**Polycentric prosthetic knee joint**

**Who needs it**
- Active above-knee amputees who want a knee that stays safe at heel strike and still bends far enough to kneel.
- We sell through dealers, who pass it to orthopaedic workshops. A prosthetist must be able to fit and tune it with ordinary hex keys.

**What it must do**
- Carry a wearer of 125 kg, to ISO 10328 level P6.
- Survive 3 million cycles of the 1,450 N forefoot load. Its line passes 69 mm ahead of the lower connector's axis at the joint's top and runs down and forward at about 6 degrees.
- Yield at least 8 degrees at heel strike without giving way.
- Bend at least 150 degrees.
- Let the prosthetist set the swing resistance separately for bending and straightening, with the leg on the wearer.
- Work without charging or batteries.

**Size and mass**
- At most 210 mm high, 90 mm deep and 70 mm wide, to go under trousers.
- At most 1.2 kg.

**Environment**
- -20 to 50 °C, with sweat and rain.

**Must fit**
- Above: male M36 x 1.5 thread, 8 mm long.
- Below: male pyramid for a standard four-screw receiver, 16.4 mm across at its free end and 13.6 mm at its neck, on a domed seat.

**Business**
- 1,500 a year.
- Works cost of 900 euros at most.
- We are a precision machining shop. The tooling budget is small, so a dedicated tool must pay for itself at this volume.
- Two fitters assemble at the bench with hand presses.

**Design reasoning**

**What the forefoot load does**

I set the upper front pivot, A, as my datum, with x forward and z up. The forefoot load wants to straighten the knee further, and its lever is long. About the upper rear pivot, B, it is 1,450 N x 95 mm = 138 N m. At the neck of the pyramid it is about 128 N m. These moments, more than the wearer's weight, size the joint.

**Staying up while it yields**

A single axis is cheapest, but it stays straight only while the load passes ahead of it. At heel strike the load passes behind, so it would need a brake.

A four-bar does better. I put A at (0, 0), B at (-23, -12.3), the lower front pivot C at (19, -110.5) and the lower rear pivot E at (-16.5, -110.5). Lines A-C and B-E then cross 225 mm above A and 39 mm behind it, so the straight knee is stable. The brief also wants 8 degrees of yield, though. Bent by 10 degrees, the same four-bar has its crossing only 100 mm above A's starting point and 34 mm ahead of it. A heel load then passes behind the crossing, and the knee folds.

So I add two links and make it a six-bar. The base link, between C and E, may sink 12 degrees onto a stance rubber, which bends the thigh by 10. A toggle spans the corner between base link and rear link, from D (-15, -91.5) over F (-5, -103) to C. Its two lengths, 15.2 and 25.1 mm, add up to 40.4 mm, against 38.9 mm from D to C at rest. As the base link sinks, the toggle pulls straight and bars further bending. In swing there is no heel load; the base link rests on its stops, the toggle folds and the knee is free.

At 170 degrees the rear link is back at its starting angle and the toggle lever is back on its stop. Just past that, pads in the front link meet horns on the bracket.

**Forces in the links**

The line A-C passes 24.8 mm from B, so the front link carries 138 / 0.0248 = 5.6 kN. B carries 4.1 kN. Moments about E leave 51 N m for the toggle at an arm of 13.6 mm, which is 3.7 kN.

The pin at A is 10 mm, with a 4.2 mm hole right through. Each end takes 2.8 kN at 7.2 mm from wall to bearing: 20 N m, or 210 MPa. An 8 mm pin with the same hole would see 430 MPa on every cycle. C is 12 mm, because bracket, base link, lever and front link all share it.

The damper's rod sweeps across the axis of B, so no pin can run through there. I use two 8 mm stubs, each pressed through its ear, with a dog point screw standing in a groove.

A, B and D swing far or lock the knee, and run on bought drawn-cup needle bearings. F has no room for a cup that is strong enough. There, 28 loose needles of 1 x 9.8 mm run straight in the link's hardened eye. C and E only rock, and get greased bronze bushes.

**Materials, and what the cost aim decides**

Front link and base link are of titanium: light, and proof against sweat. The front link is of plain grade 2. Its eyes see 2.8 kN / (10 x 4 mm) = 70 MPa; the stress round its side openings must still be worked out for 3 million cycles. In the base link, a hard stamp on the heel, with the rubber's screw fully in, may reach about 268 MPa. Grade 2 yields at 275, and a base link that gives way means a fall, so this link is of grade 5, which yields at about 830 MPa but costs more. The same alloy would allow lighter toggle parts, but there the cost aim speaks against it. The toggle lever is therefore 42CrMo4 and its supplementary link case-hardened 16MnCr5, which the needles need anyway. Knee plate, rear link and base bracket are 7075-T6.

The receiver's screws bite into the pyramid, so aluminium won't do there. A bracket milled whole from stainless steel would weigh nearly three times as much and take far longer to cut. Instead I screw a hardened 420 pyramid into the aluminium bracket with an M20 x 1 thread, a ground 26 mm flange and a 4 mm dowel. Its 13.6 mm square neck sees 128 N m / 390 mm³ = 330 MPa, with the hole for the rubber's screw taken off.

**Slowing the shank in 10 mm of stroke**

A shank and foot of about 0.28 kg m² at 6 rad/s carry 5 J. The damper fits between the links, where it strokes 10 mm in all but only 6.7 mm in a swing to 65 degrees, so it must push with at least 750 N. Air at 10 bar would need a 31 mm bore, more than the 27 mm that I have for cylinder, valves and reservoir together. Friction pads can't be set separately for each direction without more mechanism, and they wear. Oil does it with a 10 mm bore and a 5 mm rod.

Two needle valves, flexion on the right and extension on the left, take a 2 mm key from the side. A pin in each dial's notch keeps the needle between marks 1 and 8. A sprung plunger takes up the rod's volume. A small port bypasses the piston for the first 9 degrees, so swing starts freely.

The price of this position is a poor arm: 29 mm at full extension, but by my estimate only 3 to 6 mm in mid swing. The needles must work with gaps of 0.014 to 0.034 mm. There are no cables or hoses; all the oil stays inside one block.

A coil spring under the lever helps the last part of straightening. It does next to nothing in mid swing, so the damper alone limits heel rise.

**Making 1,500 a year**

Links and bracket are milled and their pivot seats reamed or ground in line, since no casting tool would pay. The front link is the exception: it is a deep, hollow shape, so it starts as a forging and is milled all over. Most pins are hardened and ground. Covers are injection moulded and the rubbers compression moulded, all small tools.

**Assembly and service**

1. Press in bearings and bushes. Build, fill and close the damper while a gauge holds its plunger.
2. Screw the pyramid into the bracket, ream the dowel hole through both and drive in the dowel.
3. Pin the damper, set in base link and lever, and join the toggle at F.
4. Fit front link, knee plate and rear link, then stubs, keeper plates and caps.
5. Fit the rubbers and the bracket's covers, then the spring from below, and last the top connector.

The rubbers, the bracket's covers and the spring come out again without opening a pivot; the front link's cover is glued on. The pyramid is not meant to come out. The stance rubber is set with a 3 mm key in the pyramid's foot, so that is done before the shank tube goes on.

**Check against the brief**

- Height 191 mm of 210, depth 80 mm of 90, width 63.6 mm of 70 over the keeper plates: met.
- Mass: I aimed at 960 g. The pieces add up to about 1.07 kg, and about half of the excess is the steel in toggle and pyramid. Within 1.2 kg; to be weighed.
- Bending, 170 degrees against 150: met. Heel-strike yield, 10 degrees of travel against 8: met in geometry; the rubber's stiffness is to be tested.
- Separate swing settings by hex key, no battery: met. With the leg on the wearer, the key reaches both valves through the front link's side openings. Fitting takes a hex key too, for the receiver's screws. The range of damping is to be tested.
- M36 x 1.5 thread, 8 mm long, and pyramid, 16.4 mm across at its end and 13.6 mm at its neck, on a domed seat: met.
- 125 kg, P6 and 3 million cycles: missed so far, and to be tested once the pyramid is mended. Its thread relief may see about 770 MPa from tightening alone, and each step varies it. Its corner radius must grow, at some cost in thread length, until the steel outlasts 3 million steps on top of the tightening. Only 5 mm of thread holds in the aluminium now, so what is left of it must be checked too.
- -20 to 50 °C: missed so far. I expect up to 305 bar at room temperature against a rating of 350, and cold oil will raise that. So the damper needs a relief valve for each direction, shut up to 305 bar and passing its full flow below 350; room for them in the block has to be found. That window is narrow for so small a valve and rests on my estimate, so it must be checked on the flow bench.
- Sweat and rain: missed so far, and to be tested once the bare parts named last here are changed. Titanium, anodising, plating and stainless steel serve this. Blackened or bare ground steel would be the likeliest to rust. So the rod eye, its pin and the rubber's seat are nickel-plated, the screws of covers and top connector and the damper's fill plug are stainless, and the pins at A, B and F are thinly hard-chromed. Each rear top screw takes about 1 kN of the forefoot load, or 70 MPa. That is at most ±35 MPa a cycle, against about ±60 for an M5 thread, so a stainless M5 bears it. The cylinder body is anodised outside, with its bores plugged. The needles and cups are bare steel; whether their grease keeps sweat out is to be tested. The spring behind the damper's plunger, which a vent leaves open to damp, and the balls that shut its ports are bare steel too, without grease; they must be stainless. The keeper plates are bare aluminium between titanium and stainless steel, and must be anodised.
- Works cost and tooling: not costed; the sum against 900 euros is due before release. The screwed-in pyramid, the front link's plain titanium grade and the bought bearings serve them; six moulds and a forging die must still pay for themselves.
- 1,500 a year with two fitters: the pieces are pressed, pinned, screwed, snapped or glued together at the bench; assembly time is to be tested.

**Not yet a knee to walk on**

The model that follows still has the sharp pyramid relief, the damper without relief valves, the damper's bare spring and port balls, and the bare keeper plates. All of these hold up its release.

design.py (build123d, millimetres) builds the pieces and their assembly, and ends with product, the parts list, where each made piece names the folder of its shop programs. Its other words: bodies: what moves as one, the first standing still; joins: how the copies of a body hold; joints: a tree, each at 0 in the pose drawn; after: joints that move first; holds_by: the pair that keeps a setting, or hand, or load; flexible: thin and springy; stops: copies that meet at the end of a range; loops: pins that close a linkage; springs: their two ends; order: each copy with the way it comes from, and how far; show: about six seconds of the product at work; stands: false if it is held, hung or bolted down; mounted: what a wall, door or bench holds; bends: pressed aside as the other moves; part_of: the larger machine; carries: the load of its use; yearly: how many are made in a year; spec: the ratings, loads, sizes and flows of such a product; turn: leaves its place by turning; aside: pushed off its place meanwhile; drives: what moves each axis; tolerances: datums, sizes and fits that matter, by piece. Part 1 of 3:

FILE: design.py
"""Six-bar hydraulic prosthetic knee with a threaded top, fully extended. x is forward, y the wearer's left; the links are drawn about pivot A."""
import math

from build123d import *


# Pivots, (x, z) from A
A, B, C = (0, 0), (-23, -12.3), (19, -110.5)  # upper front, upper rear, lower front
D, E, F = (-15, -91.5), (-16.5, -110.5), (-5, -103)  # top of the toggle, foot of the rear link, middle of the toggle
G, H, S = (-13.5, -4), (4.5, -78.5), (6.5, -108)  # rod eye, cylinder eye, spring guide
HEIGHT_A = 168.5  # above the foot of the pyramid
FLEXION, SWING, STANCE = 170, 98, 12  # hinge B at 170 and 98 bends the thigh 170 and 65 degrees; the base link at 12, with the toggle locked, bends it 10
CUSHION = 3  # degrees by which lever and base link sink into the extension stops before their hooks meet the bracket's ledge
KNEELING = 27  # degrees at which the front link's pads meet the bracket's horns, just past full flexion

# Pivot pins and bearings
KNEE_PIN, LONG_PIN, PIN, EYE_PIN, SMALL_PIN = 10, 12, 8, 5, 4  # at A; at C; at B, D, E and F; at G and H; at S
BUSH_PLAY, RACE_PLAY, TAKE_UP = 0.02, 0.005, 0.2  # pins are f7 in bushes and h6 under needles, and short, so that the caps take up side play
PRESS, DOWEL_PRESS, PLUG_PRESS, BUSH_PRESS = 0.025, 0.015, 0.04, 0.035  # interference; the last is that of the large bushes at C
KNEE_BEARING, BEARING = (KNEE_PIN, 14, 10), (PIN, 12, 8)  # drawn cups full of needles, HN1010 at A and HN0808 at B and D: bore, outside, length
ROLLER_D, BEARING_WALL, BEARING_PROUD = 1.5, 0.5, 0.9  # the cups at A, B and D stand out of their seats and centre the thrust washers
TOGGLE_NEEDLE, TOGGLE_NEEDLE_L, TOGGLE_NEEDLES = 1, 9.8, 28  # at F, loose needles to ISO 3096 run straight in the link's hardened eye
TOGGLE_RACE = PIN + 2 * TOGGLE_NEEDLE
KNEE_SEAT, CHEEK_SEAT, LINK_SEAT = KNEE_BEARING[1] - PRESS, BEARING[1] - PRESS, BEARING[1] - DOWEL_PRESS  # R6 in aluminium, N6 in steel
PIN_SEAT = PIN - RACE_PLAY - PRESS  # for the stubs at B and the pin at F
KNEE_HOLE = ((KNEE_SEAT, KNEE_BEARING[2] - BEARING_PROUD + 0.2), KNEE_PIN + 1)  # the seat at each end, and the hole between them
PIVOT_BUSH, HEEL_BUSH = (LONG_PIN, 14, 7.5, 18), (PIN, 10, 7.5, 15)  # greased bronze at C and E, which only rock: bore, outside, length, flange
LEVER_BUSH, EYE_BUSH = (LONG_PIN, 14, 17), (EYE_PIN, 7, 8)
BUSH_CLOSE, THRUST, END_PLAY = 0.02, 1, 0.1  # a bush's bore closes so much as it is pressed in, and is then sized in line with its fellow; flanges and washers are the thrust faces between the links
GAP = THRUST + END_PLAY
DOWEL_L, PELLET_D, PELLET_L = 16, 2, 1.5  # a nylon pellet in the thread keeps each adjusting screw set
CAP_THREAD, CAP_STUD = 5, 6.5
CAP_TAP = (CAP_STUD + 1.5, CAP_STUD + 3)
CAP_D, CAP_T, HEAD_T, NOTCHES, NOTCH_D = 14, 2.8, 2.2, 16, 3.3
SPANNER_R, SPANNER_D, LOCK_R, LOCK_SCREW = 5.1, 1.6, 8.1, 1.6
STUB_CAP_D, STUB_CAP_T, STUB_CAP_DISH, STUB_KEY = 13, 1.1, (11, 0.3), (4, 1.6)  # a key is its size across the flats and its depth
STUB_THREAD, STUB_NECK, STUB_STUD, STUB_TAP, STUB_SINK = 4, 2.5, 5.4, (6.5, 7.6), 6.4  # the brass cap shuts the bearing at B; the stub's thread takes a puller too
STUB_LOCK, DOG_THREAD, DOG_SCREW_L, DOG_D, DOG_L = 8.5, 3, 8, 2, 1.5  # each stub is pressed right through its ear, and a dog point stands in its groove where it bends least
STUB_GROOVE, DOG_RECESS = (PIN - 1.3, DOG_D + 0.6, 0.3), DOG_THREAD + 0.5  # the groove: diameter, width, corner radius
HEEL_WAIST = (5.5, 5.9, 8, 3)  # lets the bearing at F fold past pin E: diameter, half widths of floor and top, blend
RELIEF = 1.1  # width of the reliefs for thread and grinding wheel on the pins
KEEPER_LENGTH, KEEPER_R, KEEPER_TIP_R, KEEPER_LOCK, KEEPER_SCREW = 17.2, 8.6, 5.7, -25, 4
KEEPER_HOLE, KEEPER_CLEAR, KEEPER_SINK, KEEPER_EDGE = CAP_D + 0.2, 4.5, 9.1, 1
KEEPERS = ((A, -45.5), (C, 85))  # pivot, and the way its keeper plate points

COARSE, JIG_POINT = {1.6: 0.35, 3: 0.5, 4: 0.7, 5: 0.8}, 118  # thread pitches; point angle of the drills that run in a jig

# Half widths, from the outside in
FRONT_OUT, FRONT_IN = 29, 25
BRACKET_OUT = FRONT_IN - GAP
BRACKET_WALL, BASE_WALL = 7.1, 6.5
BRACKET_IN = BRACKET_OUT - BRACKET_WALL
BASE_OUT = BRACKET_IN - GAP
BASE_IN = BASE_OUT - BASE_WALL
LEVER_OUT, LEVER_IN, LEVER_SLOT, TONGUE = BASE_IN - 0.4, 5.2, 4.3, 5
PLATE_SLOT, PLATE_REAR = 4.3, 14
REAR_TOP_IN, REAR_TOP, REAR_MID, REAR_FOOT = PLATE_REAR + GAP, 23.5, 22.2, 21.3
STUB_RECESS = (STUB_CAP_D + 0.5, REAR_TOP - REAR_TOP_IN + BEARING_PROUD - BEARING[2])
STUB_IN, STUB_OUT = PLATE_SLOT + 0.1, REAR_TOP - 2.1
DOG_TOP = B[1] + STUB_GROOVE[0] / 2 + DOG_SCREW_L
EDGE, LEAD, CHIP_ROOM = 0.7, 0.3, 0.4  # edge chamfers, lead-in of bores, room under broached sockets

# Knee plate and top connector
TOP_X, TOP_FACE, TOP_HEIGHT, TOP_THREAD, TOP_PITCH = 12, 14.5, 8, 36, 1.5  # M36 x 1.5 prosthetic socket connector
PLATE_R, PLATE_SHOULDER, COLLAR, PLATE_BOSS_R = 22.3, 11.1, 13.4, 9
CHIN, CHIN_SLOPE = (TOP_X, -9.5), 31.5  # middle and slope of the plate's underside
SLOT_SLOPE, SLOT_DEPTH = 27, 6.7  # floor of the rod's slot, from G
SPIGOT_D, SPIGOT_L, TOP_PCD, TOP_ANGLES, TOP_SCREW, TOP_SEAT = 12, 2.5, 23, (60, 120, 240, 300), 5, 2.5
TOP_BORE, TOP_HOLE, SPIGOT_HOLE = 9, ((9, TOP_HEIGHT - TOP_SEAT), (5.5, TOP_HEIGHT + 1)), (SPIGOT_D, SPIGOT_L + 0.5)
ROD_PIN_HEAD, ROD_PIN_SUNK, ROD_PIN_KEY, ROD_PIN_TAP = 6.5, 2.5, (2.5, 1.5), 5
ROD_PIN_RECESS, ROD_PIN_END = (ROD_PIN_HEAD + 0.5, PLATE_R - PLATE_REAR + ROD_PIN_SUNK), ROD_PIN_SUNK - 2 * PLATE_REAR + 0.3
CHIN_SCREW, CHIN_PEG, PEG_D, PEG_HOLE = 6, -7, 2.9, (3, 3)  # along the underside
TOP_TAP, CHIN_TAP = (8.8, 10.2), (7, 8.5)  # depths of thread and of drill
KNEE_COVER = ((0, -26.1, 26.1, 22.3), (9, -17.5, 20.5, 18), (11.6, -12, 14.8, 13.3), (13.3, -6, 8, 7.3), (14, -1.5, 2.5, 2.2))  # height, rear, front, half width
COVER_WALL, COVER_SCREW = 2, 3
COVER_NOTCH = ((0, 4, -16), (16, 7, -10.5))  # clears the rod and, in stance flexion, its guide: height, half width, front end

# Front link
FRONT_EDGE = ((28.6, -111, 0), (29.6, -86, 80), (33.6, -72, 60), (40.8, -54, 45), (40.8, -35, 30), (38.1, -24.5, 3))
FRONT_OUTLINE = ((A, 9.5), (-9.7, -13, 25), (-2.9, -29, 30), (-2.9, -43, 30), (-7.2, -56, 35), (-7.2, -72, 40), (-2.5, -85, 60), (C, 9.6), *FRONT_EDGE[1:], (22.6, -9.3, 60))
FRONT_CORNER = ((6, 4.5, 11, 26), (-6, 14.8, 22.5, 22.5), (-18, 23, 33.5, 20.5), (-30, 28.8, 39.3, 19.5), (-42, 32.2, 40.8, 19), (-54, 33, 40, 20), (-66, 31.4, 36, 22.5),
                (-78, 28.5, 31.9, 24.8), (-90, 27, 29.5, 26), (-102, 26.7, 29, 26.2), (-114, 26.4, 28.6, 26.3), (-126, 26.2, 28.4, 26.3))  # z, crease x, front x, front y
FRONT_WALL, FRONT_WALL_END, FRONT_INNER_R = 2.4, -91, 7
PAD_X, PAD_IN, PAD_TOP = 24.5, 19.5, -83  # the pads that end flexion stand in the corners of the channel
VENTS = (((9.8, -35.5, 1.6), (3.2, -43.2, 2.5), (12.3, -78.8, 1.6), (15.9, -78.8, 1.6), (17.9, -62.5, 10)),
         ((16.8, -28.1, 1.3), (12.9, -32.8, 2), (19.5, -56.2, 1.3), (22.6, -49.5, 2)),
         ((21.5, -24.1, 1.3), (18.6, -27.8, 2), (23.9, -45.6, 1.3), (26.4, -41.3, 2)))
SHIELD = ((-15.8, -88, 15), (15.8, -88, 15), (17.8, -48, 120), (16, -25, 6), (-16, -25, 6), (-17.8, -48, 120))  # front link cover, (y, z)
SHIELD_T, SHIELD_HOLLOW, SHIELD_PEGS, HATCH = 2.3, 0.7, (-32, -82), (14.3, -77, -38, 6.5)  # the damper swings into the hatch behind the cover in deep flexion

# Rear link
REAR_EDGE = ((-36.8, -37, 60), (-36.8, -53, 30), (-29.2, -72, 50), (-26.8, -87, 80))
REAR_OUTLINE = ((B, 9), *REAR_EDGE, (-25.6, -119.4, 8.5), (-7.2, -120.5, 1.5), (-4.8, -91, 30), (-9.2, -68, 40), (-8.6, -56, 25), (-4.6, -43, 25), (-4.8, -30, 20))
REAR_STEP, REAR_BLEND = (-41, -46, -80), 14  # heights at which the cheeks thin from REAR_TOP to REAR_MID and REAR_FOOT
REAR_CREASE = ((-31.4, 0, 0), (-29.3, -30, 150), (-29.1, -60, 45), (-22.6, -80, 50), (-20.9, -100, 150), (-20.3, -126, 0))
REAR_FORE_CREASE = ((-10.7, -126, 0), (-10.5, -90, 100), (-11.7, -66, 60), (-10.3, -55, 20), (-7.4, -45, 12), (-11, -30, 30), (-11.6, -5, 0))
REAR_WEB, REAR_WEB_T, REAR_BOSS_END, MILL_R = (-79, -42), 2.6, -25, 4.2
REAR_WEB_R = 12  # the web's upper edge sweeps into the cheeks, which twist against it

# Toggle and base link
BARREL_R, EAR_R, HEEL_R, HUB_R, LEVER_HUB_R = 7.5, 7.4, 8, 10.5, 9.2
BARREL_ROOT_R = 0.5  # between barrel and tongue, against cracks in the quench
LEVER_END, LEVER_CORNER = 6, 5.5  # the lever's ears end so far behind F, to fold past pin E
LEDGE_X, LEDGE_TOP, HOOK_ROOT, HOOK_END, HOOK_R = 17, -133.5, -124.8, -137.3, 5.5  # the hooks carry toe load into the ledge under the extension stops
BASE_HOOK_ROOT, BASE_BREAST = -126, (32, -117, 20)  # the titanium link is fuller than the lever under and ahead of its bush at C
STOP_Z, STOP_D, STOP_FLAT, STOP_FLANGE_D, STOP_FLANGE_T, STOP_IN = -130, 9, 3.5, 12, 2, 4.4  # the hooks land on the stop's flat
STOP_BUMP, STOP_BUMP_D, STOP_PLAY = 5, 5, 0.2  # the bump faces rearward and keys the stop
BASE_HEEL, BASE_HEEL_R, BASE_FLOOR, BASE_FLOOR_END = (-14, -113.3), 10, -118.6, 3
DISH, DISH_R, DISH_DEPTH = (-1.5, -100.5), 8.8, 4
SPRING_SLOPE, FORK_SLOPE, FORK_FLOOR = 17, 21.5, 4.1  # the lever is forked for toggle and spring; its floor is measured from S
FORK_WINDOW = (8.2, 2.2)  # the floor is opened to the bush at C, where it would run out thin: half length and depth
FORK_LAND = (-2.2, 1)  # the lands that keep the spring guide in the middle: how far they reach behind and above S

# Base bracket and pyramid
BRACKET_REAR, BRACKET_FRONT, BRACKET_BOTTOM = -20.3, 25.7, -157.7
BRACKET_EDGE, BRACKET_HUB_R, BRACKET_NECK = 1.5, 10, 7.6
HORN_ROOT = -96  # the back of the horns slopes away from the rear link in mid swing
LUG_R, LUG_OUT, LUG_IN, LUG_ROOT, POCKET_R = 5.5, 10, 4.3, -87.3, 3.2
DOME = ((13.7, BRACKET_BOTTOM), (20.4, -153.3), (25.7, -148), (38, -135.5))  # (radius, z): the seat of the pyramid receiver
CEILING, RECESS_X, RECESS_Z, TROUGH, TROUGH_END = -98.6, 12.5, -139.9, REAR_FOOT + 0.5, 0
POCKET, POCKET_END, POCKET_FLOOR = 12.3, 5.7, -147.3
CRADLE_X, CRADLE_TOP, SPRING_SLOT = 6.5, -126.8, 4.9  # the cradle backs the extension stops
SIDE_HOLE, SIDE_HOLE_D, SIDE_HOLE_END = (-1, -141), 14, 11.5
CLIP_GROOVE = (15, 2, 3.9)  # in each side hole, for the cover's bead: diameter, from, to
STOP_COVER, STOP_SCREW, STOP_COVER_R, STOP_COVER_TIP_R, STOP_COVER_T = (14.5, -131), (10.3, -122.3), 9, 4.6, 3
RIBS, RIB_PITCH, RIB_L, RIB_W, RIB_H = 3, 3.9, 9.4, 2.4, 0.8
PYRAMID_FOOT, PYRAMID_NECK, PYRAMID_FLANK, PYRAMID_ROOT_R = 16.4, 13.6, 14, 2  # male pyramid for a standard prosthetic receiver
PYRAMID_L = HEIGHT_A + BRACKET_BOTTOM
PYRAMID_THREAD, PYRAMID_TOP, PYRAMID_RELIEF = 20, 21.1, (18.6, 1.3, 0.5)  # the relief: diameter, width, corner radius
FLANGE_D, FLANGE_FACE, FLANGE_TOP = 26, PYRAMID_L + 0.2, PYRAMID_L + 4
KEY_Z, KEY_L, KEY_END = 18, 12, 5.3  # its shoulder is ground to come tight at 65 N m with the flanks square to the pivots and the holes in line; a reamer is run through both, and a dowel driven in
PYRAMID_HOLE = ((FLANGE_D, FLANGE_TOP - PYRAMID_L), (PYRAMID_THREAD, 12.2), (PYRAMID_THREAD - 1, 13.8))
SEAT_TOP, SEAT_T, SEAT_HALF, STEM_D, STEM_L, NOSE_D, NOSE_END = -143, 4, 10.3, 9, 10, 5.6, -151
STEM_HOLE, NOSE_HOLE = (STEM_D, PYRAMID_TOP - 11.2), (NOSE_D + 0.1, NOSE_END - SEAT_TOP + SEAT_T + STEM_L)
PRELOAD_THREAD, PRELOAD_L, PRELOAD_COLLAR, PRELOAD_KEY, PRELOAD_PELLET = 8, 5, 6.5, (3, 3), 3.4
PRELOAD_SUNK, PRELOAD_TURNS = 0.3, 3.5  # as delivered; turned in so far, the screw's collar meets a shoulder in the pyramid
PRELOAD_HOLE = ((PRELOAD_THREAD, PRELOAD_SUNK + PRELOAD_L + PRELOAD_TURNS), (PRELOAD_THREAD - 1, PRELOAD_SUNK + PRELOAD_COLLAR + PRELOAD_TURNS), (NOSE_HOLE[0], PYRAMID_TOP))
RUBBER_REAR, RUBBER_FRONT, RUBBER_HALF = -14.3, 5.5, 12  # the pocket holds the rubber in on three sides
BELLY = ((-155, 22.4, 0.5, 0), (-147, 27, 0.7, 0), (-139, 30.9, 2.4, 0), (-130, 33.8, 4.4, 0), (-121, 35.4, 4.5, 0))  # bracket cover: z, front x, how far the nose stands out of the shoulders, how far the sides are drawn in
HOOD = (BELLY[-1], (-115, 35.8, 4.1, 1.3), (-109, 35.7, 3.9, 1.9), (-103, 33.9, 3.6, 2.8), (-98.5, 30.5, 3.3, 3.8), (-95, 25.5, 3, 4.8))
NOSE, COVE, SHOULDER_R = (17.5, 6), (21, 2.4), 3.2  # half width and radius of the nose, and of the cove that blends it into the shoulders
COVER_APEX, COVER_CHIN, COVER_EDGE = (26.3, -139), -145, 29.3  # the notch between wing and nose, the nose's lower edge, and the edge that clears the front link
WING = ((3.5, -122.3, 1), (-4, -126, 12), (-18.5, -128.8, 4.5), (-18.5, -143.8, 1), (0, -154, 33), (23, -142.9, 8))  # its free edge, from the stop cover round to the notch
CLIP_D, CLIP_BORE, CLIP_MOUTH, CLIP_H, BEAD_D, BEAD = 13.8, 11.4, 0.8, 3.6, 14.8, (2.2, 2.6)  # a bead on each boss snaps into its groove: diameter, from, to

# Extension assist, measured down its axis from S
SPRING_OD, SPRING_WIRE, SPRING_TOP, SPRING_L, SPRING_FREE, SPRING_COILS = 7.4, 1.2, 3, 29, 37.3, 15
GUIDE_D, GUIDE_L, SLEEVE_D, SLEEVE_L = 3, 25, 4.7, 13
SPRING_COLLAR_D, SPRING_COLLAR_T, PILOT_END = 7.2, 1, 7.5  # the spring stands between a collar on the guide and one on the seat; the guide's pilot keeps it off the bush at C
GUIDE_HOLE, GUIDE_EYE = (GUIDE_D, SLEEVE_L + 2), SMALL_PIN + 0.05
BALL_AT, BALL_R, BALL_CUP = 33.8, 2.8, (5.8, 2.44)  # the seat rocks in a drilled cup: diameter, depth
ADJUSTER_THREAD, ADJUSTER_PITCH, ADJUSTER_L, ADJUSTER_RIM, ADJUSTER_KEY = 10, 0.75, 6.5, 0.5, (2.5, 2.2)  # it turns three times in, to the end of its thread, and once out, to its stop
ADJUSTER_STOP, ADJUSTER_STOP_T, ADJUSTER_STOP_KEY = BALL_AT + ADJUSTER_L + ADJUSTER_PITCH, 4, 5  # the spring goes in from below, so the narrow mouth is a ring screwed in after it
ADJUSTER_MOUTH, ADJUSTER_HOLE = 51, ((ADJUSTER_THREAD + 0.4, 6), (ADJUSTER_THREAD, 20), (ADJUSTER_THREAD - 0.7, 32))  # a hole is its steps, each a diameter and a depth

# Damper: u forward, w up its axis from H
DAMPER_L = math.dist(G, H)
DAMPER_SLOPE = math.degrees(math.atan2(H[0] - G[0], G[1] - H[1]))
BORE, BORE_END, ROD_D, PISTON_W, PISTON_D, PISTON_L = 10, 9, 5, 20.9, 9.6, 8.8
PISTON_RING, RING_GROOVES = (BORE - 0.02, 8.4, 2.4), ((0.7, 3.2), (5, 7.5))  # outside, bore, width; from and to along the piston
WAIST_D, WAIST, WAIST_HOLE_D, PISTON_HOLE = 8.6, (3.7, 4.5), 0.8, (2.5, 5)  # the waist between the rings is drilled through to the lower chamber
# A port to the reservoir faces the waist from full extension to 9 degrees of the thigh, so that swing starts freely.
# In stance flexion the lower ring covers it, and the flexion valve damps the return. Past 30 degrees it opens to the rod's side, so extension is damped only toward its end
BYPASS, BYPASS_D = PISTON_W + 3.35, 1.2
BLOCK, BLOCK_TOP, BLOCK_BOTTOM, BLOCK_FRONT, BLOCK_LOW_FRONT = 13.5, 34.8, 3.2, 17.8, 15.2
BARREL_OUT, NECK_D, NECK_TOP, NECK_EDGE, DAMPER_EYE_R, DAMPER_EYE = 8.2, 15, 48.5, 0.5, 6, 4
GLAND_THREAD, GLAND_DEPTH, GLAND_SEAT, GLAND_HEAD, GLAND_KEY_R = 12, 7.5, 32.5, 1.8, 5.3
GLAND_BORE, GLAND_KEY, GLAND_GROOVES = ROD_D, (SPANNER_D, 1), ((7.4, 6, 9), (6.6, 14.6, 16))  # rod seal and wiper: diameter, from, to
BORE_GROOVE, VALVE_GROOVE = (7.55, 1.5, 4.5), (3.4, -3.2, -1.1)  # on the rod guide and on each needle
ROD_BACKUP, BORE_BACKUP, VALVE_BACKUP = (7.4, 5, 1), (10, 7.6, 1), (5, 3.4, 0.7)  # a PTFE ring backs each O-ring that holds the damping pressure: outside, bore, width
FILL_THREAD, FILL_L, FILL_TAP, FILL_BALL, GALLERY = 4, 3, (4.1, 5.2), 3, (2.5, 26.8)
VALVE_U, VALVES = 10.5, ((11.6, -1), (29.6, 1))  # w and side: flexion on the right, extension on the left
VALVE_BORE, VALVE_THREAD, VALVE_PITCH, VALVE_STEM, VALVE_TOP, VALVE_KEY = 5, 4, 0.5, 4, 1.7, (2, 2)
NEEDLE_IN, NEEDLE_TAPER, NEEDLE_GAP, VALVE_STUD = 1, 0.06, 0.034, (-4.9, -8.4)  # length inside the seat, slope, and gap at mark 8, as delivered
NEEDLE_SET = {-1: 0.1, 1: 0}  # the flexion needle is set deeper, as the damper's arm is short in mid swing: it takes 1.2 J from a swing at mark 8 and 4.8 J at mark 1
TICKS, TICK_START, TICK_STEP, TICK_R, TICK_L, TICK_DEPTH, SCALE = 8, -104, 24, 4.7, 0.8, 0.12, {-1: 180, 1: 130}
VALVE_TURN = (TICKS - 1) * TICK_STEP
DIAL_D, DIAL_T, INDEX, INDEX_R = 8.4, 1.2, (1, 0.3), 3.1  # pressed down to a shoulder on the knurled stem, at mark 8, once the needle is set on the flow bench; its index is a drilled dot
LIMIT_D, LIMIT_L, LIMIT_R, LIMIT_AT = 1.5, 4, 3.9, 90  # a pin in the dial's notch keeps the needle between marks 1 and 8, never shut and never out
LIMIT_HOLE, DIAL_NOTCH, DIAL_BORE = (LIMIT_D, LIMIT_L - VALVE_TOP + 0.2), LIMIT_AT - TICK_START - VALVE_TURN, VALVE_STEM - PRESS
VALVE_SEAT, SEAT_D, SEAT_VENT, ORIFICE, PORT_Y, PORT_SHIFT, PORT_BALL, SEAT_NOSE = 2.6, 3.3, 1, 1.5, 3.4, 1, 2.5, 0.5
CHECK_BALL, CHECK_Y, CHECK_LIFT = 2, VALVE_SEAT + 0.67, 0.79  # the ball lifts into a guide, past its outlet
CHECK_POCKET = ((CHECK_BALL + 0.7, BLOCK + 3.2), (CHECK_BALL + 0.1, BLOCK + 4.5), (1.8, BLOCK + 7.5))
CHECK_SPRING_OD, CHECK_SPRING_WIRE, CHECK_SPRING_L, CHECK_SPRING_FREE, CHECK_SPRING_COILS = 1.6, 0.1, 3.5, 4.2, 6
CHECK_SPRING_Y = CHECK_POCKET[-1][1] - BLOCK - CHECK_SPRING_L
RESERVOIR, RESERVOIR_D, RESERVOIR_END, PLUG_D, PLUG_L = (11.2, 20.4), 10, 1.8, 10.6, 2.4
PLUNGER_Y, PLUNGER_L, PLUNGER_GROOVE, CUP_D, CUP_L, CUP_FLOOR = 4.6, 2.6, (8.3, 0.6, 2), 7.4, 8, 0.8  # the spring stands in the plunger's hollow nose
CUP_SPRING_OD, CUP_SPRING_WIRE, CUP_SPRING_L, CUP_SPRING_FREE, CUP_SPRING_COILS = 5.9, 0.7, 15.2, 24, 11
CUP_SPRING_Y = PLUNGER_Y - CUP_L + CUP_FLOOR
ROD_EYE, ROD_EYE_L, ROD_THREAD, ROD_PITCH, ROD_STUD, ROD_TAP = 4, 13.5, 4, 0.5, 6, (7.2, 8.5)
ROD_RELIEF, ROD_RELIEF_R = 1.4, 0.34
ROD_FIT, ROD_SHOULDER = ROD_D - 0.04, DAMPER_L - ROD_EYE_L - PISTON_W
VALVE_HOLE = ((VALVE_BORE, 5.4), (VALVE_THREAD, 9.3), (VALVE_THREAD - VALVE_PITCH, BLOCK - VALVE_SEAT), (SEAT_D, BLOCK + VALVE_SEAT - SEAT_NOSE),
              (SEAT_D - 0.15, BLOCK + VALVE_SEAT), *CHECK_POCKET)  # seal, needle, seat and its shoulder, check ball
CYLINDER_HOLE = ((GLAND_THREAD, GLAND_DEPTH), (GLAND_THREAD - 1, GLAND_DEPTH + 1.6), (BORE, NECK_TOP - BORE_END), (BORE - 0.2, NECK_TOP - BORE_END + 0.6))
RESERVOIR_HOLE = ((PLUG_D, PLUG_L), (RESERVOIR_D, BLOCK - RESERVOIR_END), (RESERVOIR_D - 1, BLOCK - RESERVOIR_END + CUP_L + 0.5))
PLUNGER_CUP, PLUG_CUP = ((CUP_SPRING_OD + 0.3, depth) for depth in (PLUNGER_L + CUP_L - CUP_FLOOR, CUP_SPRING_Y + CUP_SPRING_L - BLOCK + PLUG_L))
PORT_PLUG, PORT_END, PLUG_VENT = (PORT_BALL - 0.05, PORT_BALL + 0.2), 3, 1.5


def polar(origin, length, angle):
    return origin[0] + length * math.cos(math.radians(angle)), origin[1] + length * math.sin(math.radians(angle))


def heading(start, end):
    return math.degrees(math.atan2(end[1] - start[1], end[0] - start[0]))


def swung(point, pivot, angle):
    return polar(pivot, math.dist(pivot, point), heading(pivot, point) + angle)


FLOOR = swung(BASE_HEEL, C, STANCE)[1] - BASE_HEEL_R  # the base link lands here at full stance flexion
HOOK = [swung((LEDGE_X, z), C, CUSHION) for z in (HOOK_ROOT, HOOK_END)]  # the rear face of the hooks
STOP = swung((LEDGE_X - STOP_FLAT, STOP_Z), C, CUSHION)
STOP_KEY = polar(STOP, -STOP_BUMP, CUSHION)
HORN = [swung((PAD_X, z), C, KNEELING) for z in (-99, PAD_TOP - 1.5)]  # the front face of the bracket's horns


def contour(nodes, plane):
    """A face of tangent lines and arcs, run anticlockwise. A node is a corner (x, y, radius) or a boss ((x, y), radius)."""
    discs = [(Vector(*n[0]), n[1]) if len(n) == 2 else (Vector(*n[:2]), 0) for n in nodes]
    spans = []
    for (p, r), (q, s) in zip(discs, discs[1:] + discs[:1]):
        way = (q - p).normalized().rotate(Axis.Z, math.degrees(math.asin((r - s) / (q - p).length)))
        out = Vector(way.Y, -way.X)
        spans.append([p + out * r, q + out * s, way])
    for node, before, after in zip(nodes, spans[-1:] + spans, spans):
        if len(node) == 3:
            back = node[2] * math.tan(math.radians(before[2].get_angle(after[2]) / 2))
            before[1], after[0] = before[1] - before[2] * back, after[0] + after[2] * back
    edges = []
    for (start, end, way), after in zip(spans, spans[1:] + spans[:1]):
        assert (end - start).dot(way) > 0, f"the radii overlap near {start}"
        edges.append(Edge.make_line(start, end))
        if (after[0] - end).length > 1e-6:
            edges.append(Edge.make_tangent_arc(end, way, after[0]))
    return plane * Face(Wire(edges))


def side(nodes, y=0):
    return contour(nodes, Plane.XZ.offset(-y))


def plan(nodes, z):
    return contour(nodes, Plane.XY.offset(z))


def facing(nodes, x):
    return contour(nodes, Plane.YZ.offset(x))


def window(half, low, high, radius):
    return (-half, low, radius), (half, low, radius), (half, high, radius), (-half, high, radius)


def sharp(*points):
    return tuple((*p, 0) for p in points)


def lathe(*points):
    """Half of a turned section, (radius, z)."""
    return Plane.XZ * Face(Wire.make_polygon([(r, z) for r, z in points]))


def across(pivot, y, hand, turn=0):
    """A place on a pivot's axis, y from the middle on the side hand (-1 right, 1 left), with z pointing outward and x turned from forward."""
    return Plane((pivot[0], hand * y, pivot[1]), (math.cos(math.radians(turn)), 0, math.sin(math.radians(turn))), (0, hand, 0)).location


def bore(*steps, lead=LEAD):
    """A stepped hole down from z = 0: (diameter, depth) for each step, with a lead-in."""
    r = steps[0][0] / 2
    points, top = [(0, 1), (r + lead, 1), *([(r + lead, 0)] if lead else [])], lead if lead else -1
    for d, depth in steps:
        points += [(d / 2, -top), (d / 2, -depth)]
        top = depth
    return Solid.revolve(lathe(*dict.fromkeys(points), (0, -top)), 360, Axis.Z)


def drilled(d, depth, point=140):
    """A hole down from z = 0 that ends in the drill's point."""
    return Solid.revolve(lathe((0, 0), (d / 2, 0), (d / 2, -depth), (0, -depth - d / 2 / math.tan(math.radians(point / 2)))), 360, Axis.Z)


def tapped(d, thread, drill, point=140):
    return bore((d, thread), lead=0) + drilled(d - COARSE[d], drill, point)


def socket(key, depth):
    """A broached hexagon socket down from z = 0, with its pilot hole."""
    with BuildPart() as hollow:
        with BuildSketch():
            RegularPolygon(key / 2, 6, major_radius=False)
        extrude(amount=-depth)
        add(drilled(key + 0.1, depth + CHIP_ROOM))
    return hollow.part


def cut(tool, *places):
    for place in places:
        add(place * tool, mode=Mode.SUBTRACT)


def both(pivot, y, turn=0):
    return [across(pivot, y, hand, turn) for hand in (-1, 1)]


def rim(part, y):
    """The edges of the side faces at -y and y."""
    return [e for f in part.faces().filter_by(Plane.XZ) if abs(abs(f.center().Y) - y) < 1e-4 for e in f.outer_wire().edges()]


CHIN_PLANE = Plane((CHIN[0], 0, CHIN[1]), (math.cos(math.radians(CHIN_SLOPE)), 0, math.sin(math.radians(CHIN_SLOPE))), (math.sin(math.radians(CHIN_SLOPE)), 0, -math.cos(math.radians(CHIN_SLOPE))))
SPRING_AXIS, FORK = (Pos(S[0], 0, S[1]) * Rot(0, -slope, 0) for slope in (SPRING_SLOPE, FORK_SLOPE))
ADJUSTER_PLACE = SPRING_AXIS * Pos(0, 0, -ADJUSTER_MOUTH) * Rot(180, 0, 0)
DAMPER_AXIS = Pos(H[0], 0, H[1]) * Rot(0, -DAMPER_SLOPE, 0)
TOP_HOLES = [polar((0, 0), TOP_PCD / 2, angle) for angle in TOP_ANGLES]
KEEPER_SCREWS = [polar(pivot, KEEPER_LENGTH, angle) for pivot, angle in KEEPERS]
FRONT_LOCKS = {hand: [polar(pivot, LOCK_R, angle - hand * KEEPER_LOCK) for pivot, angle in KEEPERS] for hand in (-1, 1)}
REAR_LOCKS = [polar(pivot, LOCK_R, 90) for pivot in (D, E)]
LEVER_SEATS, LUG_SEAT = ((LEVER_BUSH[1], C), (PIN_SEAT, F), (SMALL_PIN - DOWEL_PRESS, S)), EYE_PIN - BUSH_PLAY - PRESS
KEY_PLACE, KEY_SEAT = Pos(BRACKET_REAR, 0, KEY_Z) * Rot(0, -90, 0), SMALL_PIN - DOWEL_PRESS
PRELOAD_POCKET, ADJUSTER_POCKET = (Pos(d / 2, 0, z) * Rot(0, 90, 0) for d, z in ((PRELOAD_THREAD, PRELOAD_PELLET), (ADJUSTER_THREAD, -ADJUSTER_L / 2)))
PELLET_HOLE = (PELLET_D, PELLET_L + 0.15)
PORTS = [(Pos(front, y, w + shift) * Rot(0, 90, 0), ORIFICE) for (w, _), front, shift in zip(VALVES, (BLOCK_LOW_FRONT, BLOCK_FRONT), (-PORT_SHIFT, PORT_SHIFT)) for y in (-PORT_Y, PORT_Y)]
PORTS += [(Pos(BLOCK_FRONT, 0, BYPASS) * Rot(0, 90, 0), BYPASS_D)]
SCALES = [across((VALVE_U, w), BLOCK, hand, SCALE[hand]) for w, hand in VALVES]
LIMITS = [scale * Pos(*polar((0, 0), LIMIT_R, LIMIT_AT)) for scale in SCALES]
NEEDLES = [scale * Pos(0, 0, -NEEDLE_SET[hand]) for scale, (_, hand) in zip(SCALES, VALVES)]
DOGS = [Pos(B[0], y, DOG_TOP) for y in (-STUB_LOCK, STUB_LOCK)]
WAIST_HOLES = [Rot(0, 0, turn) * Pos(PISTON_D / 2, 0, sum(WAIST) / 2) * Rot(0, 90, 0) for turn in (0, 180)]


def make_knee_plate():
    nose, tail = polar(CHIN, 30, CHIN_SLOPE), polar(CHIN, -28.5, CHIN_SLOPE)
    floor = polar(G, SLOT_DEPTH, SLOT_SLOPE)
    with BuildPart() as plate:
        extrude(side(((B, 9.2), (*tail, 8), (*nose, 0), (nose[0], PLATE_SHOULDER, 0), (-8, PLATE_SHOULDER, 20), (-22, 6.3, 22))), amount=30, both=True)
        with Locations((TOP_X, 0, 0)):
            add(Solid.revolve(lathe((0, 6), (TOP_THREAD / 2 + (COLLAR - 6) * math.tan(math.radians(60)), 6), (TOP_THREAD / 2, COLLAR), (TOP_THREAD / 2, TOP_FACE), (0, TOP_FACE)), 360, Axis.Z))
        extrude(plan(((-40, -PLATE_REAR, 0), (-12, -PLATE_REAR, MILL_R), (-10.4, -PLATE_R, 1), ((TOP_X, 0), PLATE_R), (-10.4, PLATE_R, 1), (-12, PLATE_REAR, MILL_R), (-40, PLATE_REAR, 0)), -30), amount=50, mode=Mode.INTERSECT)
        for hand in (-1, 1):  # room for the rear link's cheeks
            extrude(side(((-20, -30, 0), (2, -30, 0), (-10.5, -8, MILL_R), (-20, -8, 0)), hand * PLATE_REAR), amount=12, dir=(0, hand, 0), mode=Mode.SUBTRACT)
        with Locations(across(A, 0, 1)):
            Cylinder(PLATE_BOSS_R, 2 * BRACKET_OUT)
        top, low = polar(floor, 30, 90 + SLOT_SLOPE), polar(floor, -40, 90 + SLOT_SLOPE)
        extrude(side(sharp(top, (-50, top[1]), (-50, low[1]), low)), amount=PLATE_SLOT, both=True, mode=Mode.SUBTRACT)  # slot for the piston rod
        cut(bore(KNEE_HOLE[0], (KNEE_HOLE[1], BRACKET_OUT + 1)), *both(A, BRACKET_OUT))
        cut(bore((PIN_SEAT, PLATE_REAR)), *both(B, PLATE_REAR))
        cut(bore((DOG_RECESS, TOP_FACE), (DOG_THREAD, TOP_FACE + DOG_SCREW_L), lead=0), *(dog * Pos(0, 0, TOP_FACE) for dog in DOGS))
        cut(bore(ROD_PIN_RECESS, (EYE_PIN, 2 * PLATE_R), lead=0), across(G, PLATE_R, -1))
        cut(bore(SPIGOT_HOLE), Pos(TOP_X, 0, TOP_FACE))
        for x, y in TOP_HOLES:
            cut(tapped(TOP_SCREW, *TOP_TAP), Pos(TOP_X + x, y, TOP_FACE))
        cut(tapped(COVER_SCREW, *CHIN_TAP, JIG_POINT), CHIN_PLANE.location * Pos(CHIN_SCREW, 0, 0))
        cut(drilled(*PEG_HOLE, JIG_POINT), CHIN_PLANE.location * Pos(CHIN_PEG, 0, 0))
    return plate.part


def make_top_connector():
    r = TOP_THREAD / 2
    with BuildPart() as top:
        revolve(lathe((0, -SPIGOT_L), (SPIGOT_D / 2 - 0.4, -SPIGOT_L), (SPIGOT_D / 2 - 0.015, 0.4 - SPIGOT_L), (SPIGOT_D / 2 - 0.015, 0), (r - 0.5, 0), (r, 0.5), (r, TOP_HEIGHT - 1), (r - 1, TOP_HEIGHT), (0, TOP_HEIGHT)), Axis.Z)
        cut(bore((TOP_BORE, TOP_HEIGHT + SPIGOT_L + 1)), Pos(0, 0, TOP_HEIGHT))
        cut(bore(*TOP_HOLE, lead=0), *(Pos(x, y, TOP_HEIGHT) for x, y in TOP_HOLES))
    return top.part


def knee_dome(inset):
    """The knee cover's skin, or the room inside it."""
    rows = [(h - inset * (k > 0) * min(0.35 + 0.25 * k, 1), rear, fore, half, inset * max(1.15 - 0.3 * max(k - 1, 0) ** 1.2, 0.1)) for k, (h, rear, fore, half) in enumerate(KNEE_COVER)]
    rings = [Face(Wire.make_ellipse((fore - rear) / 2 - less, half - less, Plane(((fore + rear) / 2, 0, h)))) for h, rear, fore, half, less in rows]
    with BuildPart() as dome:
        loft(rings[:2])
        loft(rings[1:])
    return dome.part


def knee_panel():
    with BuildPart() as panel:
        with Locations(CHIN_PLANE.location.inverse() * Pos(TOP_X, 0, -7.2)):
            Cylinder(PLATE_R + 0.4, 20, align=(Align.CENTER, Align.CENTER, Align.MIN))
        extrude(facing(sharp((-17.3, 0), (17.3, 0), (16.9, 12), (-16.9, 12)), 8), amount=25, dir=(1, 0, 0), mode=Mode.INTERSECT)
    return panel.part


def knee_posts():
    with BuildPart() as posts:
        with Locations((CHIN_SCREW, 0, 0)):
            Cone(4.3, 4.6, 13, align=(Align.CENTER, Align.CENTER, Align.MIN))
        with Locations((CHIN_PEG, 0, 0)):
            Cone(PEG_D / 2, PEG_D / 2 + 0.2, 13, align=(Align.CENTER, Align.CENTER, Align.MIN))
    return posts.part


def knee_peg():
    with BuildPart() as peg, Locations((CHIN_PEG, 0, 0)):
        Cylinder(PEG_D / 2, PEG_HOLE[1] - 0.5, align=(Align.CENTER, Align.CENTER, Align.MAX))
    return peg.part


def knee_openings():
    with BuildPart() as openings:
        with Locations((CHIN_SCREW, 0, 0)):
            add(Solid.revolve(lathe((0, 0), (1.7, 0), (1.7, COVER_WALL), (3.05, COVER_WALL), (3.3, 16), (0, 16)), 360, Axis.Z))
        loft([plan(((-32, -half, 0), (end, -half, 3), (end, half, 3), (-32, half, 0)), h) for h, half, end in COVER_NOTCH])
    return openings.part


def make_knee_cover():
    with BuildPart() as cover:
        add(knee_dome(0))
        add(knee_panel())
        add(knee_dome(COVER_WALL) - knee_posts(), mode=Mode.SUBTRACT)
        add(knee_peg())
        add(knee_openings(), mode=Mode.SUBTRACT)
    return cover.part


def front_skin(offset):
    """All that lies behind the front link's front face, moved out by offset, in side view."""
    edge = [*FRONT_EDGE[:-1], (*polar(FRONT_EDGE[-2], 40, heading(FRONT_EDGE[-2], FRONT_EDGE[-1])), 0)]
    return side(((-30, -125, 0), (edge[0][0] + offset - 0.6, -125, 0), *((x + offset, z, r) for x, z, r in edge[1:]), (-30, edge[-1][1], 0)))


def front_channel(floor, half):
    """Room inside the front link, with round corners; floor is its side view, from below."""
    with BuildPart() as channel:
        extrude(side((*floor, (floor[-1][0] - 3, 20, 0), (-30, 20, 0))), amount=half, both=True)
        fillet([e for e in rim(channel, half) if e.center().X > 20], FRONT_INNER_R)
    return channel.part


def make_front_link():
    corners = []
    for z, crease, fore, y in FRONT_CORNER:
        chord = Vector(fore - crease, y - FRONT_OUT)
        start, end = Vector(crease, FRONT_OUT, z), Vector(fore, y, z)
        out = Vector(-chord.Y, chord.X)
        before, after = start - chord * 0.12 - out * 0.055, end + chord * 0.15 - out * 0.07
        corners.append(Face(Wire([Edge.make_three_point_arc(before, start + chord / 2 + out * 0.1, after), *Wire.make_polygon([after, after + Vector(12, 0), before + Vector(25, 6), before + Vector(0, 6), before], close=False).edges()])))
    corner = Solid.make_loft([f.outer_wire() for f in corners])
    inside = [(x - FRONT_WALL, z, r) for x, z, r in FRONT_EDGE[1:-1]]
    (x0, z0, _), (x1, z1, _) = inside[:2]
    between_pads = front_channel(((-30, -130, 0), (x0 - 1.6, -130, 0), *inside), PAD_IN)
    above_pads = front_channel(((-30, PAD_TOP, 0), (x0 + (x1 - x0) * (PAD_TOP - z0) / (z1 - z0), PAD_TOP, FRONT_INNER_R + 1.5), *inside[1:]), FRONT_IN)
    with BuildPart() as link:
        extrude(side(FRONT_OUTLINE), amount=FRONT_OUT, both=True)
        chamfer(rim(link, FRONT_OUT), EDGE)
        add([corner, corner.mirror(Plane.XZ)], mode=Mode.SUBTRACT)
        add(between_pads, mode=Mode.SUBTRACT)
        add(above_pads, mode=Mode.SUBTRACT)
        extrude(facing(window(FRONT_IN, -135, PAD_TOP + 18, FRONT_INNER_R), PAD_X), amount=50, dir=(-1, 0, 0), mode=Mode.SUBTRACT)
        for opening in (window(FRONT_IN, -135, FRONT_WALL_END, FRONT_INNER_R), window(*HATCH)):
            extrude(facing(opening, 0), amount=50, dir=(1, 0, 0), mode=Mode.SUBTRACT)
        for vent in VENTS:
            for hand in (-1, 1):
                extrude(side(vent, hand * (FRONT_IN - 1)), amount=6, dir=(0, hand, 0), mode=Mode.SUBTRACT)
        through = FRONT_OUT - FRONT_IN + 1.5
        for hand in (-1, 1):
            for d, pivot in ((KNEE_PIN, A), (LONG_PIN, C)):
                cut(bore((d, through)), across(pivot, FRONT_OUT, hand))
            cut(bore((KEEPER_SCREW, through + 1), lead=0), *(across(at, FRONT_OUT, hand) for at in KEEPER_SCREWS))
            cut(bore((LOCK_SCREW, through), lead=0), *(across(at, FRONT_OUT, hand) for at in FRONT_LOCKS[hand]))
        with Locations(*(Pos(35, 0, z) * Rot(0, 90, 0) for z in SHIELD_PEGS)):
            Cylinder(PEG_HOLE[0] / 2, 24, mode=Mode.SUBTRACT)
    return link.part


def shield_pegs():
    with BuildPart() as pegs:
        with Locations(*(Pos(35, 0, z) * Rot(0, 90, 0) for z in SHIELD_PEGS)):
            Cylinder(PEG_D / 2, 24)
        extrude(front_skin(1), amount=20, both=True, mode=Mode.INTERSECT)
        extrude(front_skin(-2), amount=20, both=True, mode=Mode.SUBTRACT)
    return pegs.part


def shield_skin():
    with BuildPart() as skin:
        extrude(facing(SHIELD, 20), amount=30, dir=(1, 0, 0))
        extrude(front_skin(SHIELD_T), amount=20, both=True, mode=Mode.INTERSECT)
        crown = [f for f in skin.faces() if f.normal_at().X > 0.5]
        fillet([e for e in {e for f in crown for e in f.edges()} if sum(e in f.edges() for f in crown) == 1], 1.4)
    return skin.part


def shield_hollow():
    """Room for the damper in the back of the cover."""
    with BuildPart() as hollow:
        extrude(facing(window(*HATCH), 20), amount=30, dir=(1, 0, 0))
        extrude(front_skin(SHIELD_HOLLOW), amount=20, both=True, mode=Mode.INTERSECT)
    return hollow.part


def make_front_link_cover():
    with BuildPart() as cover:
        add(shield_skin())
        extrude(front_skin(0), amount=20, both=True, mode=Mode.SUBTRACT)
        add(shield_hollow(), mode=Mode.SUBTRACT)
        add(shield_pegs())
    return cover.part

def make_rear_link():
    top, mid, foot = REAR_STEP
    flank = ((REAR_FOOT, -130, 0), (REAR_FOOT, foot, 0), (REAR_MID, mid, REAR_BLEND), (REAR_TOP, top, REAR_BLEND), (REAR_TOP, 0, 0))
    web = [(x + REAR_WEB_T, z, r) for x, z, r in REAR_EDGE]
    throat = ((-BRACKET_IN, REAR_WEB[1], REAR_WEB_R), (BRACKET_IN, REAR_WEB[1], REAR_WEB_R), (BRACKET_IN, REAR_BOSS_END, MILL_R), (-BRACKET_IN, REAR_BOSS_END, MILL_R))
    with BuildPart() as channel:
        extrude(side(((web[0][0], -30, 0), *web[1:3], (web[3][0], -90, 0), (10, -90, 0), (10, -30, 0))), amount=BRACKET_IN, both=True)
        fillet([e for e in rim(channel, BRACKET_IN) if e.center().X < -20], MILL_R)
    with BuildPart() as link:
        extrude(side(REAR_OUTLINE), amount=REAR_TOP + 1, both=True)
        extrude(facing((*flank, *((-y, z, r) for y, z, r in flank[::-1])), -45), amount=50, dir=(1, 0, 0), mode=Mode.INTERSECT)
        for hand in (-1, 1):  # bevels along the rear and front edges
            rear = side((*REAR_CREASE[::-1], (-60, 0, 0), (-60, -126, 0)), hand * REAR_TOP).moved(Pos(0.8, hand * 0.6, 0))
            extrude(rear, amount=16, dir=(-0.8, -0.6 * hand, 0), mode=Mode.SUBTRACT)
            fore = side((*REAR_FORE_CREASE[::-1], (15, -126, 0), (15, -5, 0)), hand * REAR_TOP).moved(Pos(-0.6, hand * 0.48, 0))
            extrude(fore, amount=14, dir=(1, -0.8 * hand, 0), mode=Mode.SUBTRACT)
        add(channel.part, mode=Mode.SUBTRACT)
        for opening in (window(BRACKET_IN, -135, REAR_WEB[0], MILL_R), throat, window(REAR_TOP_IN, REAR_BOSS_END - 2 * MILL_R, 10, MILL_R)):
            extrude(facing(opening, -45), amount=50, dir=(1, 0, 0), mode=Mode.SUBTRACT)
        cut(bore(STUB_RECESS), *both(B, REAR_TOP))
        cut(bore((CHEEK_SEAT, BEARING[2])), *both(B, REAR_TOP - STUB_RECESS[1]))
        cut(bore((PIN, 7)), *both(D, REAR_FOOT), *both(E, REAR_FOOT))
        cut(bore((LOCK_SCREW, 7), lead=0), *(across(at, REAR_FOOT, 1) for at in REAR_LOCKS))
    return link.part


def make_base_link():
    root = swung((LEDGE_X, BASE_HOOK_ROOT), C, CUSHION)
    outline = ((E, HEEL_R), (BASE_HEEL, BASE_HEEL_R), (4, -120.8, 15), (*root, HOOK_R), (*HOOK[1], 0.5), (23.6, HOOK_END, 2), BASE_BREAST, (C, HUB_R), (3.5, -103.4, 20), (-6, -105.7, 6))
    with BuildPart() as link:
        extrude(side(outline), amount=BASE_OUT, both=True)
        for start, floor in ((-35, BASE_FLOOR), (BASE_FLOOR_END, -140)):  # slot for the toggle, open downward in front
            extrude(plan(((start, -BASE_IN, MILL_R), (35, -BASE_IN, 0), (35, BASE_IN, 0), (start, BASE_IN, MILL_R)), floor), amount=45, mode=Mode.SUBTRACT)
        dish = Solid.revolve(lathe((0, 1), (DISH_R + 1, 1), (DISH_R - DISH_DEPTH - 1, -DISH_DEPTH - 1), (0, -DISH_DEPTH - 1)), 360, Axis.Z)
        cut(dish, *both(DISH, BASE_OUT))
        cut(bore((HEEL_BUSH[1], BASE_WALL + 0.1)), *both(E, BASE_OUT))
        cut(bore((PIVOT_BUSH[1], BASE_WALL + 0.1)), *both(C, BASE_OUT))
    return link.part


def make_supplementary_link():
    with BuildPart() as link:
        with Locations(across(D, 0, 1)):
            Cylinder(math.dist(D, F) + 2 * EAR_R, 2 * TONGUE)
            Cylinder(BARREL_R, 2 * BASE_OUT)
        fillet(link.edges().filter_by(GeomType.CIRCLE).group_by(SortBy.RADIUS)[0].sort_by(Axis.Y)[1:3], BARREL_ROOT_R)
        extrude(side(((D, BARREL_R), (F, EAR_R))), amount=BASE_OUT, both=True, mode=Mode.INTERSECT)
        cut(bore((LINK_SEAT, BASE_OUT + 1)), *both(D, BASE_OUT))
        cut(bore((TOGGLE_RACE, TONGUE + 1)), *both(F, TONGUE))
    return link.part


def make_toggle_lever():
    end = polar(F, LEVER_END - LEVER_CORNER, heading(C, F))
    ears = [(polar(end, EAR_R - LEVER_CORNER, heading(C, F) + turn), LEVER_CORNER) for turn in (-90, 90)]
    outline = (*ears, (8, -115, 10), (*HOOK[0], HOOK_R), (*HOOK[1], 0.5), (21.4, HOOK_END, 1.5), (C, LEVER_HUB_R), (7, -101.5, 12))
    hub, (reach, depth) = Plane(FORK).to_local_coords(Vector(C[0], 0, C[1])).Z, FORK_WINDOW
    with BuildPart() as lever:
        extrude(side(outline), amount=LEVER_OUT, both=True)
        for half, floor, low, high, radius in ((LEVER_SLOT, FORK_FLOOR, -35, 25, 0), (LEVER_IN, FORK_LAND[0], -35, 25, 0), (LEVER_IN, FORK_FLOOR, FORK_LAND[1], 25, MILL_R),
                                               (LEVER_SLOT, FORK_FLOOR + depth, hub - reach, hub + reach, MILL_R)):
            extrude(FORK * facing(window(half, low, high, radius), floor - 30), amount=30, dir=Plane(FORK).x_dir, mode=Mode.SUBTRACT)
        for d, pivot in LEVER_SEATS:
            cut(bore((d, LEVER_OUT + 1)), *both(pivot, LEVER_OUT))
    return lever.part


def bracket_side():
    foot = ((BRACKET_NECK, -120.5, 15), (BRACKET_REAR, -127.3, 5.5), (BRACKET_REAR, -165, 2), (BRACKET_FRONT, -165, 2), (BRACKET_FRONT, -135, 50))
    horn = ((*HORN[0], 6), (*HORN[1], 1.8), (BRACKET_NECK, HORN_ROOT, MILL_R))
    return side((*foot, (C, BRACKET_HUB_R), *horn))


def make_base_bracket():
    with BuildPart() as bracket:
        extrude(bracket_side(), amount=BRACKET_OUT, both=True)
        fillet(rim(bracket, BRACKET_OUT), BRACKET_EDGE)
        extrude(side(((H, LUG_R), (BRACKET_NECK, -86.8, MILL_R), (BRACKET_NECK, -100.2, 0), (21, -100.2, 0))), amount=LUG_OUT, both=True)  # arm for the cylinder
        with BuildSketch(Plane.XZ):
            with BuildLine():
                ThreePointArc(*DOME[:3])
                Polyline(*DOME[2:], (DOME[3][0], -170), (0, -170), (0, BRACKET_BOTTOM), DOME[0])
            make_face()
        revolve(axis=Axis.Z, mode=Mode.SUBTRACT)
        for half, low, high, start, end in ((BRACKET_IN, FLOOR, CEILING, -30, CRADLE_X), (BRACKET_IN, CRADLE_TOP, CEILING, -30, 35), (SPRING_SLOT, FLOOR, -110, -30, 35),
                                            (TROUGH, FLOOR, -100, -30, TROUGH_END), (POCKET, POCKET_FLOOR, -120, -30, POCKET_END),
                                            (BRACKET_IN, LEDGE_TOP, -115, RECESS_X, 35), (BRACKET_IN, RECESS_Z, -115, LEDGE_X, 35), (LUG_IN, LUG_ROOT, -60, -30, 35)):
            extrude(facing(window(half, low, high, POCKET_R), start), amount=end - start, dir=(1, 0, 0), mode=Mode.SUBTRACT)
        cut(bore((PIVOT_BUSH[1], BRACKET_WALL + 2.5)), *both(C, BRACKET_OUT))
        cut(bore((LUG_SEAT, LUG_OUT)), *both(H, LUG_OUT))
        cut(bore((SIDE_HOLE_D, CLIP_GROOVE[1]), CLIP_GROOVE[::2], (SIDE_HOLE_D, BRACKET_OUT - SIDE_HOLE_END)), *both(SIDE_HOLE, BRACKET_OUT))
        cut(bore((STOP_FLANGE_D + STOP_PLAY, STOP_FLANGE_T), (STOP_D, BRACKET_OUT + 1), lead=0), *both(STOP, BRACKET_OUT))
        cut(bore((STOP_BUMP_D + STOP_PLAY, STOP_FLANGE_T), lead=0), *both(STOP_KEY, BRACKET_OUT))
        cut(bore((COVER_SCREW, BRACKET_WALL + 1), lead=0), *both(STOP_SCREW, BRACKET_OUT))
        cut(bore(*PYRAMID_HOLE), Pos(0, 0, BRACKET_BOTTOM) * Rot(180, 0, 0))
        cut(bore(*ADJUSTER_HOLE, lead=0), ADJUSTER_PLACE)
        cut(bore((KEY_SEAT, -BRACKET_REAR)), Pos(0, 0, -HEIGHT_A) * KEY_PLACE)
    return bracket.part


def make_pyramid():
    flare = (PYRAMID_FOOT - PYRAMID_NECK) / 2 / math.tan(math.radians(PYRAMID_FLANK))
    top, r, flange, (root, width, corner) = PYRAMID_TOP, PYRAMID_THREAD / 2, (FLANGE_D - BUSH_PLAY) / 2, PYRAMID_RELIEF
    with BuildPart() as pyramid:
        revolve(side((*sharp((0, 0), (8.5, 0), (8.9, 1.2), (r - 0.7, flare)), (r - 0.7, FLANGE_FACE, PYRAMID_ROOT_R), *sharp((flange, FLANGE_FACE), (flange, FLANGE_TOP - LEAD), (flange - LEAD, FLANGE_TOP)),
                      (root / 2, FLANGE_TOP, corner), (root / 2, FLANGE_TOP + width, corner), *sharp((r, FLANGE_TOP + width), (r, top - 0.5), (r - 0.5, top), (0, top)))), Axis.Z)
        flank = side(((PYRAMID_FOOT / 2 + math.tan(math.radians(PYRAMID_FLANK)), -1, 0), (15, -1, 0), (15, PYRAMID_L, 0), (PYRAMID_NECK / 2, PYRAMID_L, PYRAMID_ROOT_R), (PYRAMID_NECK / 2, flare, 0)))
        for angle in range(0, 360, 90):
            extrude(flank.rotate(Axis.Z, angle), amount=15, both=True, mode=Mode.SUBTRACT)
        cut(bore(STEM_HOLE), Pos(0, 0, top))
        cut(bore(*PRELOAD_HOLE, lead=0), Rot(180, 0, 0))
        cut(bore((KEY_SEAT, -BRACKET_REAR), lead=0), KEY_PLACE)
    return pyramid.part


def make_preload_screw():
    r, end = PRELOAD_THREAD / 2, HEIGHT_A + NOSE_END - PRELOAD_SUNK
    with BuildPart() as screw:
        revolve(lathe((0, 0), (r - 0.6, 0), (r, 0.6), (r, PRELOAD_L - 0.6), (r - 0.65, PRELOAD_L), (r - 0.65, PRELOAD_COLLAR), (NOSE_D / 2 - 0.05, PRELOAD_COLLAR),
                      (NOSE_D / 2 - 0.05, end - 0.4), (NOSE_D / 2 - 0.45, end), (0, end)), Axis.Z)
        cut(socket(*PRELOAD_KEY), Rot(180, 0, 0))
        cut(drilled(*PELLET_HOLE, JIG_POINT), PRELOAD_POCKET)
    return screw.part


def make_rubber_seat():
    with BuildPart() as seat:
        extrude(plan(((RUBBER_REAR - 0.5, -SEAT_HALF, 2), (POCKET_END - 0.4, -SEAT_HALF, 2), (POCKET_END - 0.4, SEAT_HALF, 2), (RUBBER_REAR - 0.5, SEAT_HALF, 2)), -SEAT_T), amount=SEAT_T + 1.5)
        with Locations((RUBBER_REAR + 1, 0, 0)):  # the lip that stays keeps the rubber from backing out
            Box(30, 30, 3, align=(Align.MIN, Align.CENTER, Align.MIN), mode=Mode.SUBTRACT)
        with Locations((0, 0, -SEAT_T)):
            Cylinder(STEM_D / 2 - 0.08, STEM_L, align=(Align.CENTER, Align.CENTER, Align.MAX))
        chamfer(seat.edges().group_by(Axis.Z)[0], LEAD)
        cut(bore(NOSE_HOLE, lead=0), Pos(0, 0, -SEAT_T - STEM_L) * Rot(180, 0, 0))
    return seat.part


def make_stance_rubber():
    with BuildPart() as rubber:
        extrude(side(((RUBBER_REAR, 0, 5), (RUBBER_FRONT, 0, 5), (RUBBER_FRONT, 16, 3), (1, 21.4, 6), (-6, 21.4, 14), (RUBBER_REAR, 18.2, 3))), amount=RUBBER_HALF, both=True)
        fillet(rim(rubber, RUBBER_HALF), 2.5)
    return rubber.part


def make_extension_stop():
    with BuildPart() as stop:
        with BuildSketch():
            Circle(STOP_FLANGE_D / 2)
            with Locations((-STOP_BUMP, 0)):
                Circle(STOP_BUMP_D / 2)
        extrude(amount=-STOP_FLANGE_T)
        with BuildSketch():
            Circle(STOP_D / 2)
            with Locations((STOP_FLAT, 0)):
                Rectangle(STOP_D, STOP_D, align=(Align.MIN, Align.CENTER), mode=Mode.SUBTRACT)
        extrude(amount=STOP_IN - BRACKET_OUT)
        chamfer(stop.edges().group_by(Axis.Z)[0], LEAD)
    return stop.part


def make_stop_cover():
    length = math.dist(STOP_COVER, STOP_SCREW)
    with BuildPart() as cover:
        extrude(plan((((0, 0), STOP_COVER_R), ((length, 0), STOP_COVER_TIP_R)), 0), amount=STOP_COVER_T)
        fillet(cover.edges().group_by(Axis.Z)[-1], 1.4)
        with BuildSketch(Plane.XY.offset(STOP_COVER_T)):
            with GridLocations(0, RIB_PITCH, 1, RIBS):
                SlotOverall(RIB_L, RIB_W)
        extrude(amount=RIB_H)
        fillet(cover.edges().group_by(Axis.Z)[-1], RIB_H - 0.1)
        cut(bore((6, 1.3), (3.3, STOP_COVER_T + 1), lead=0), Pos(length, 0, STOP_COVER_T))
    return cover.part
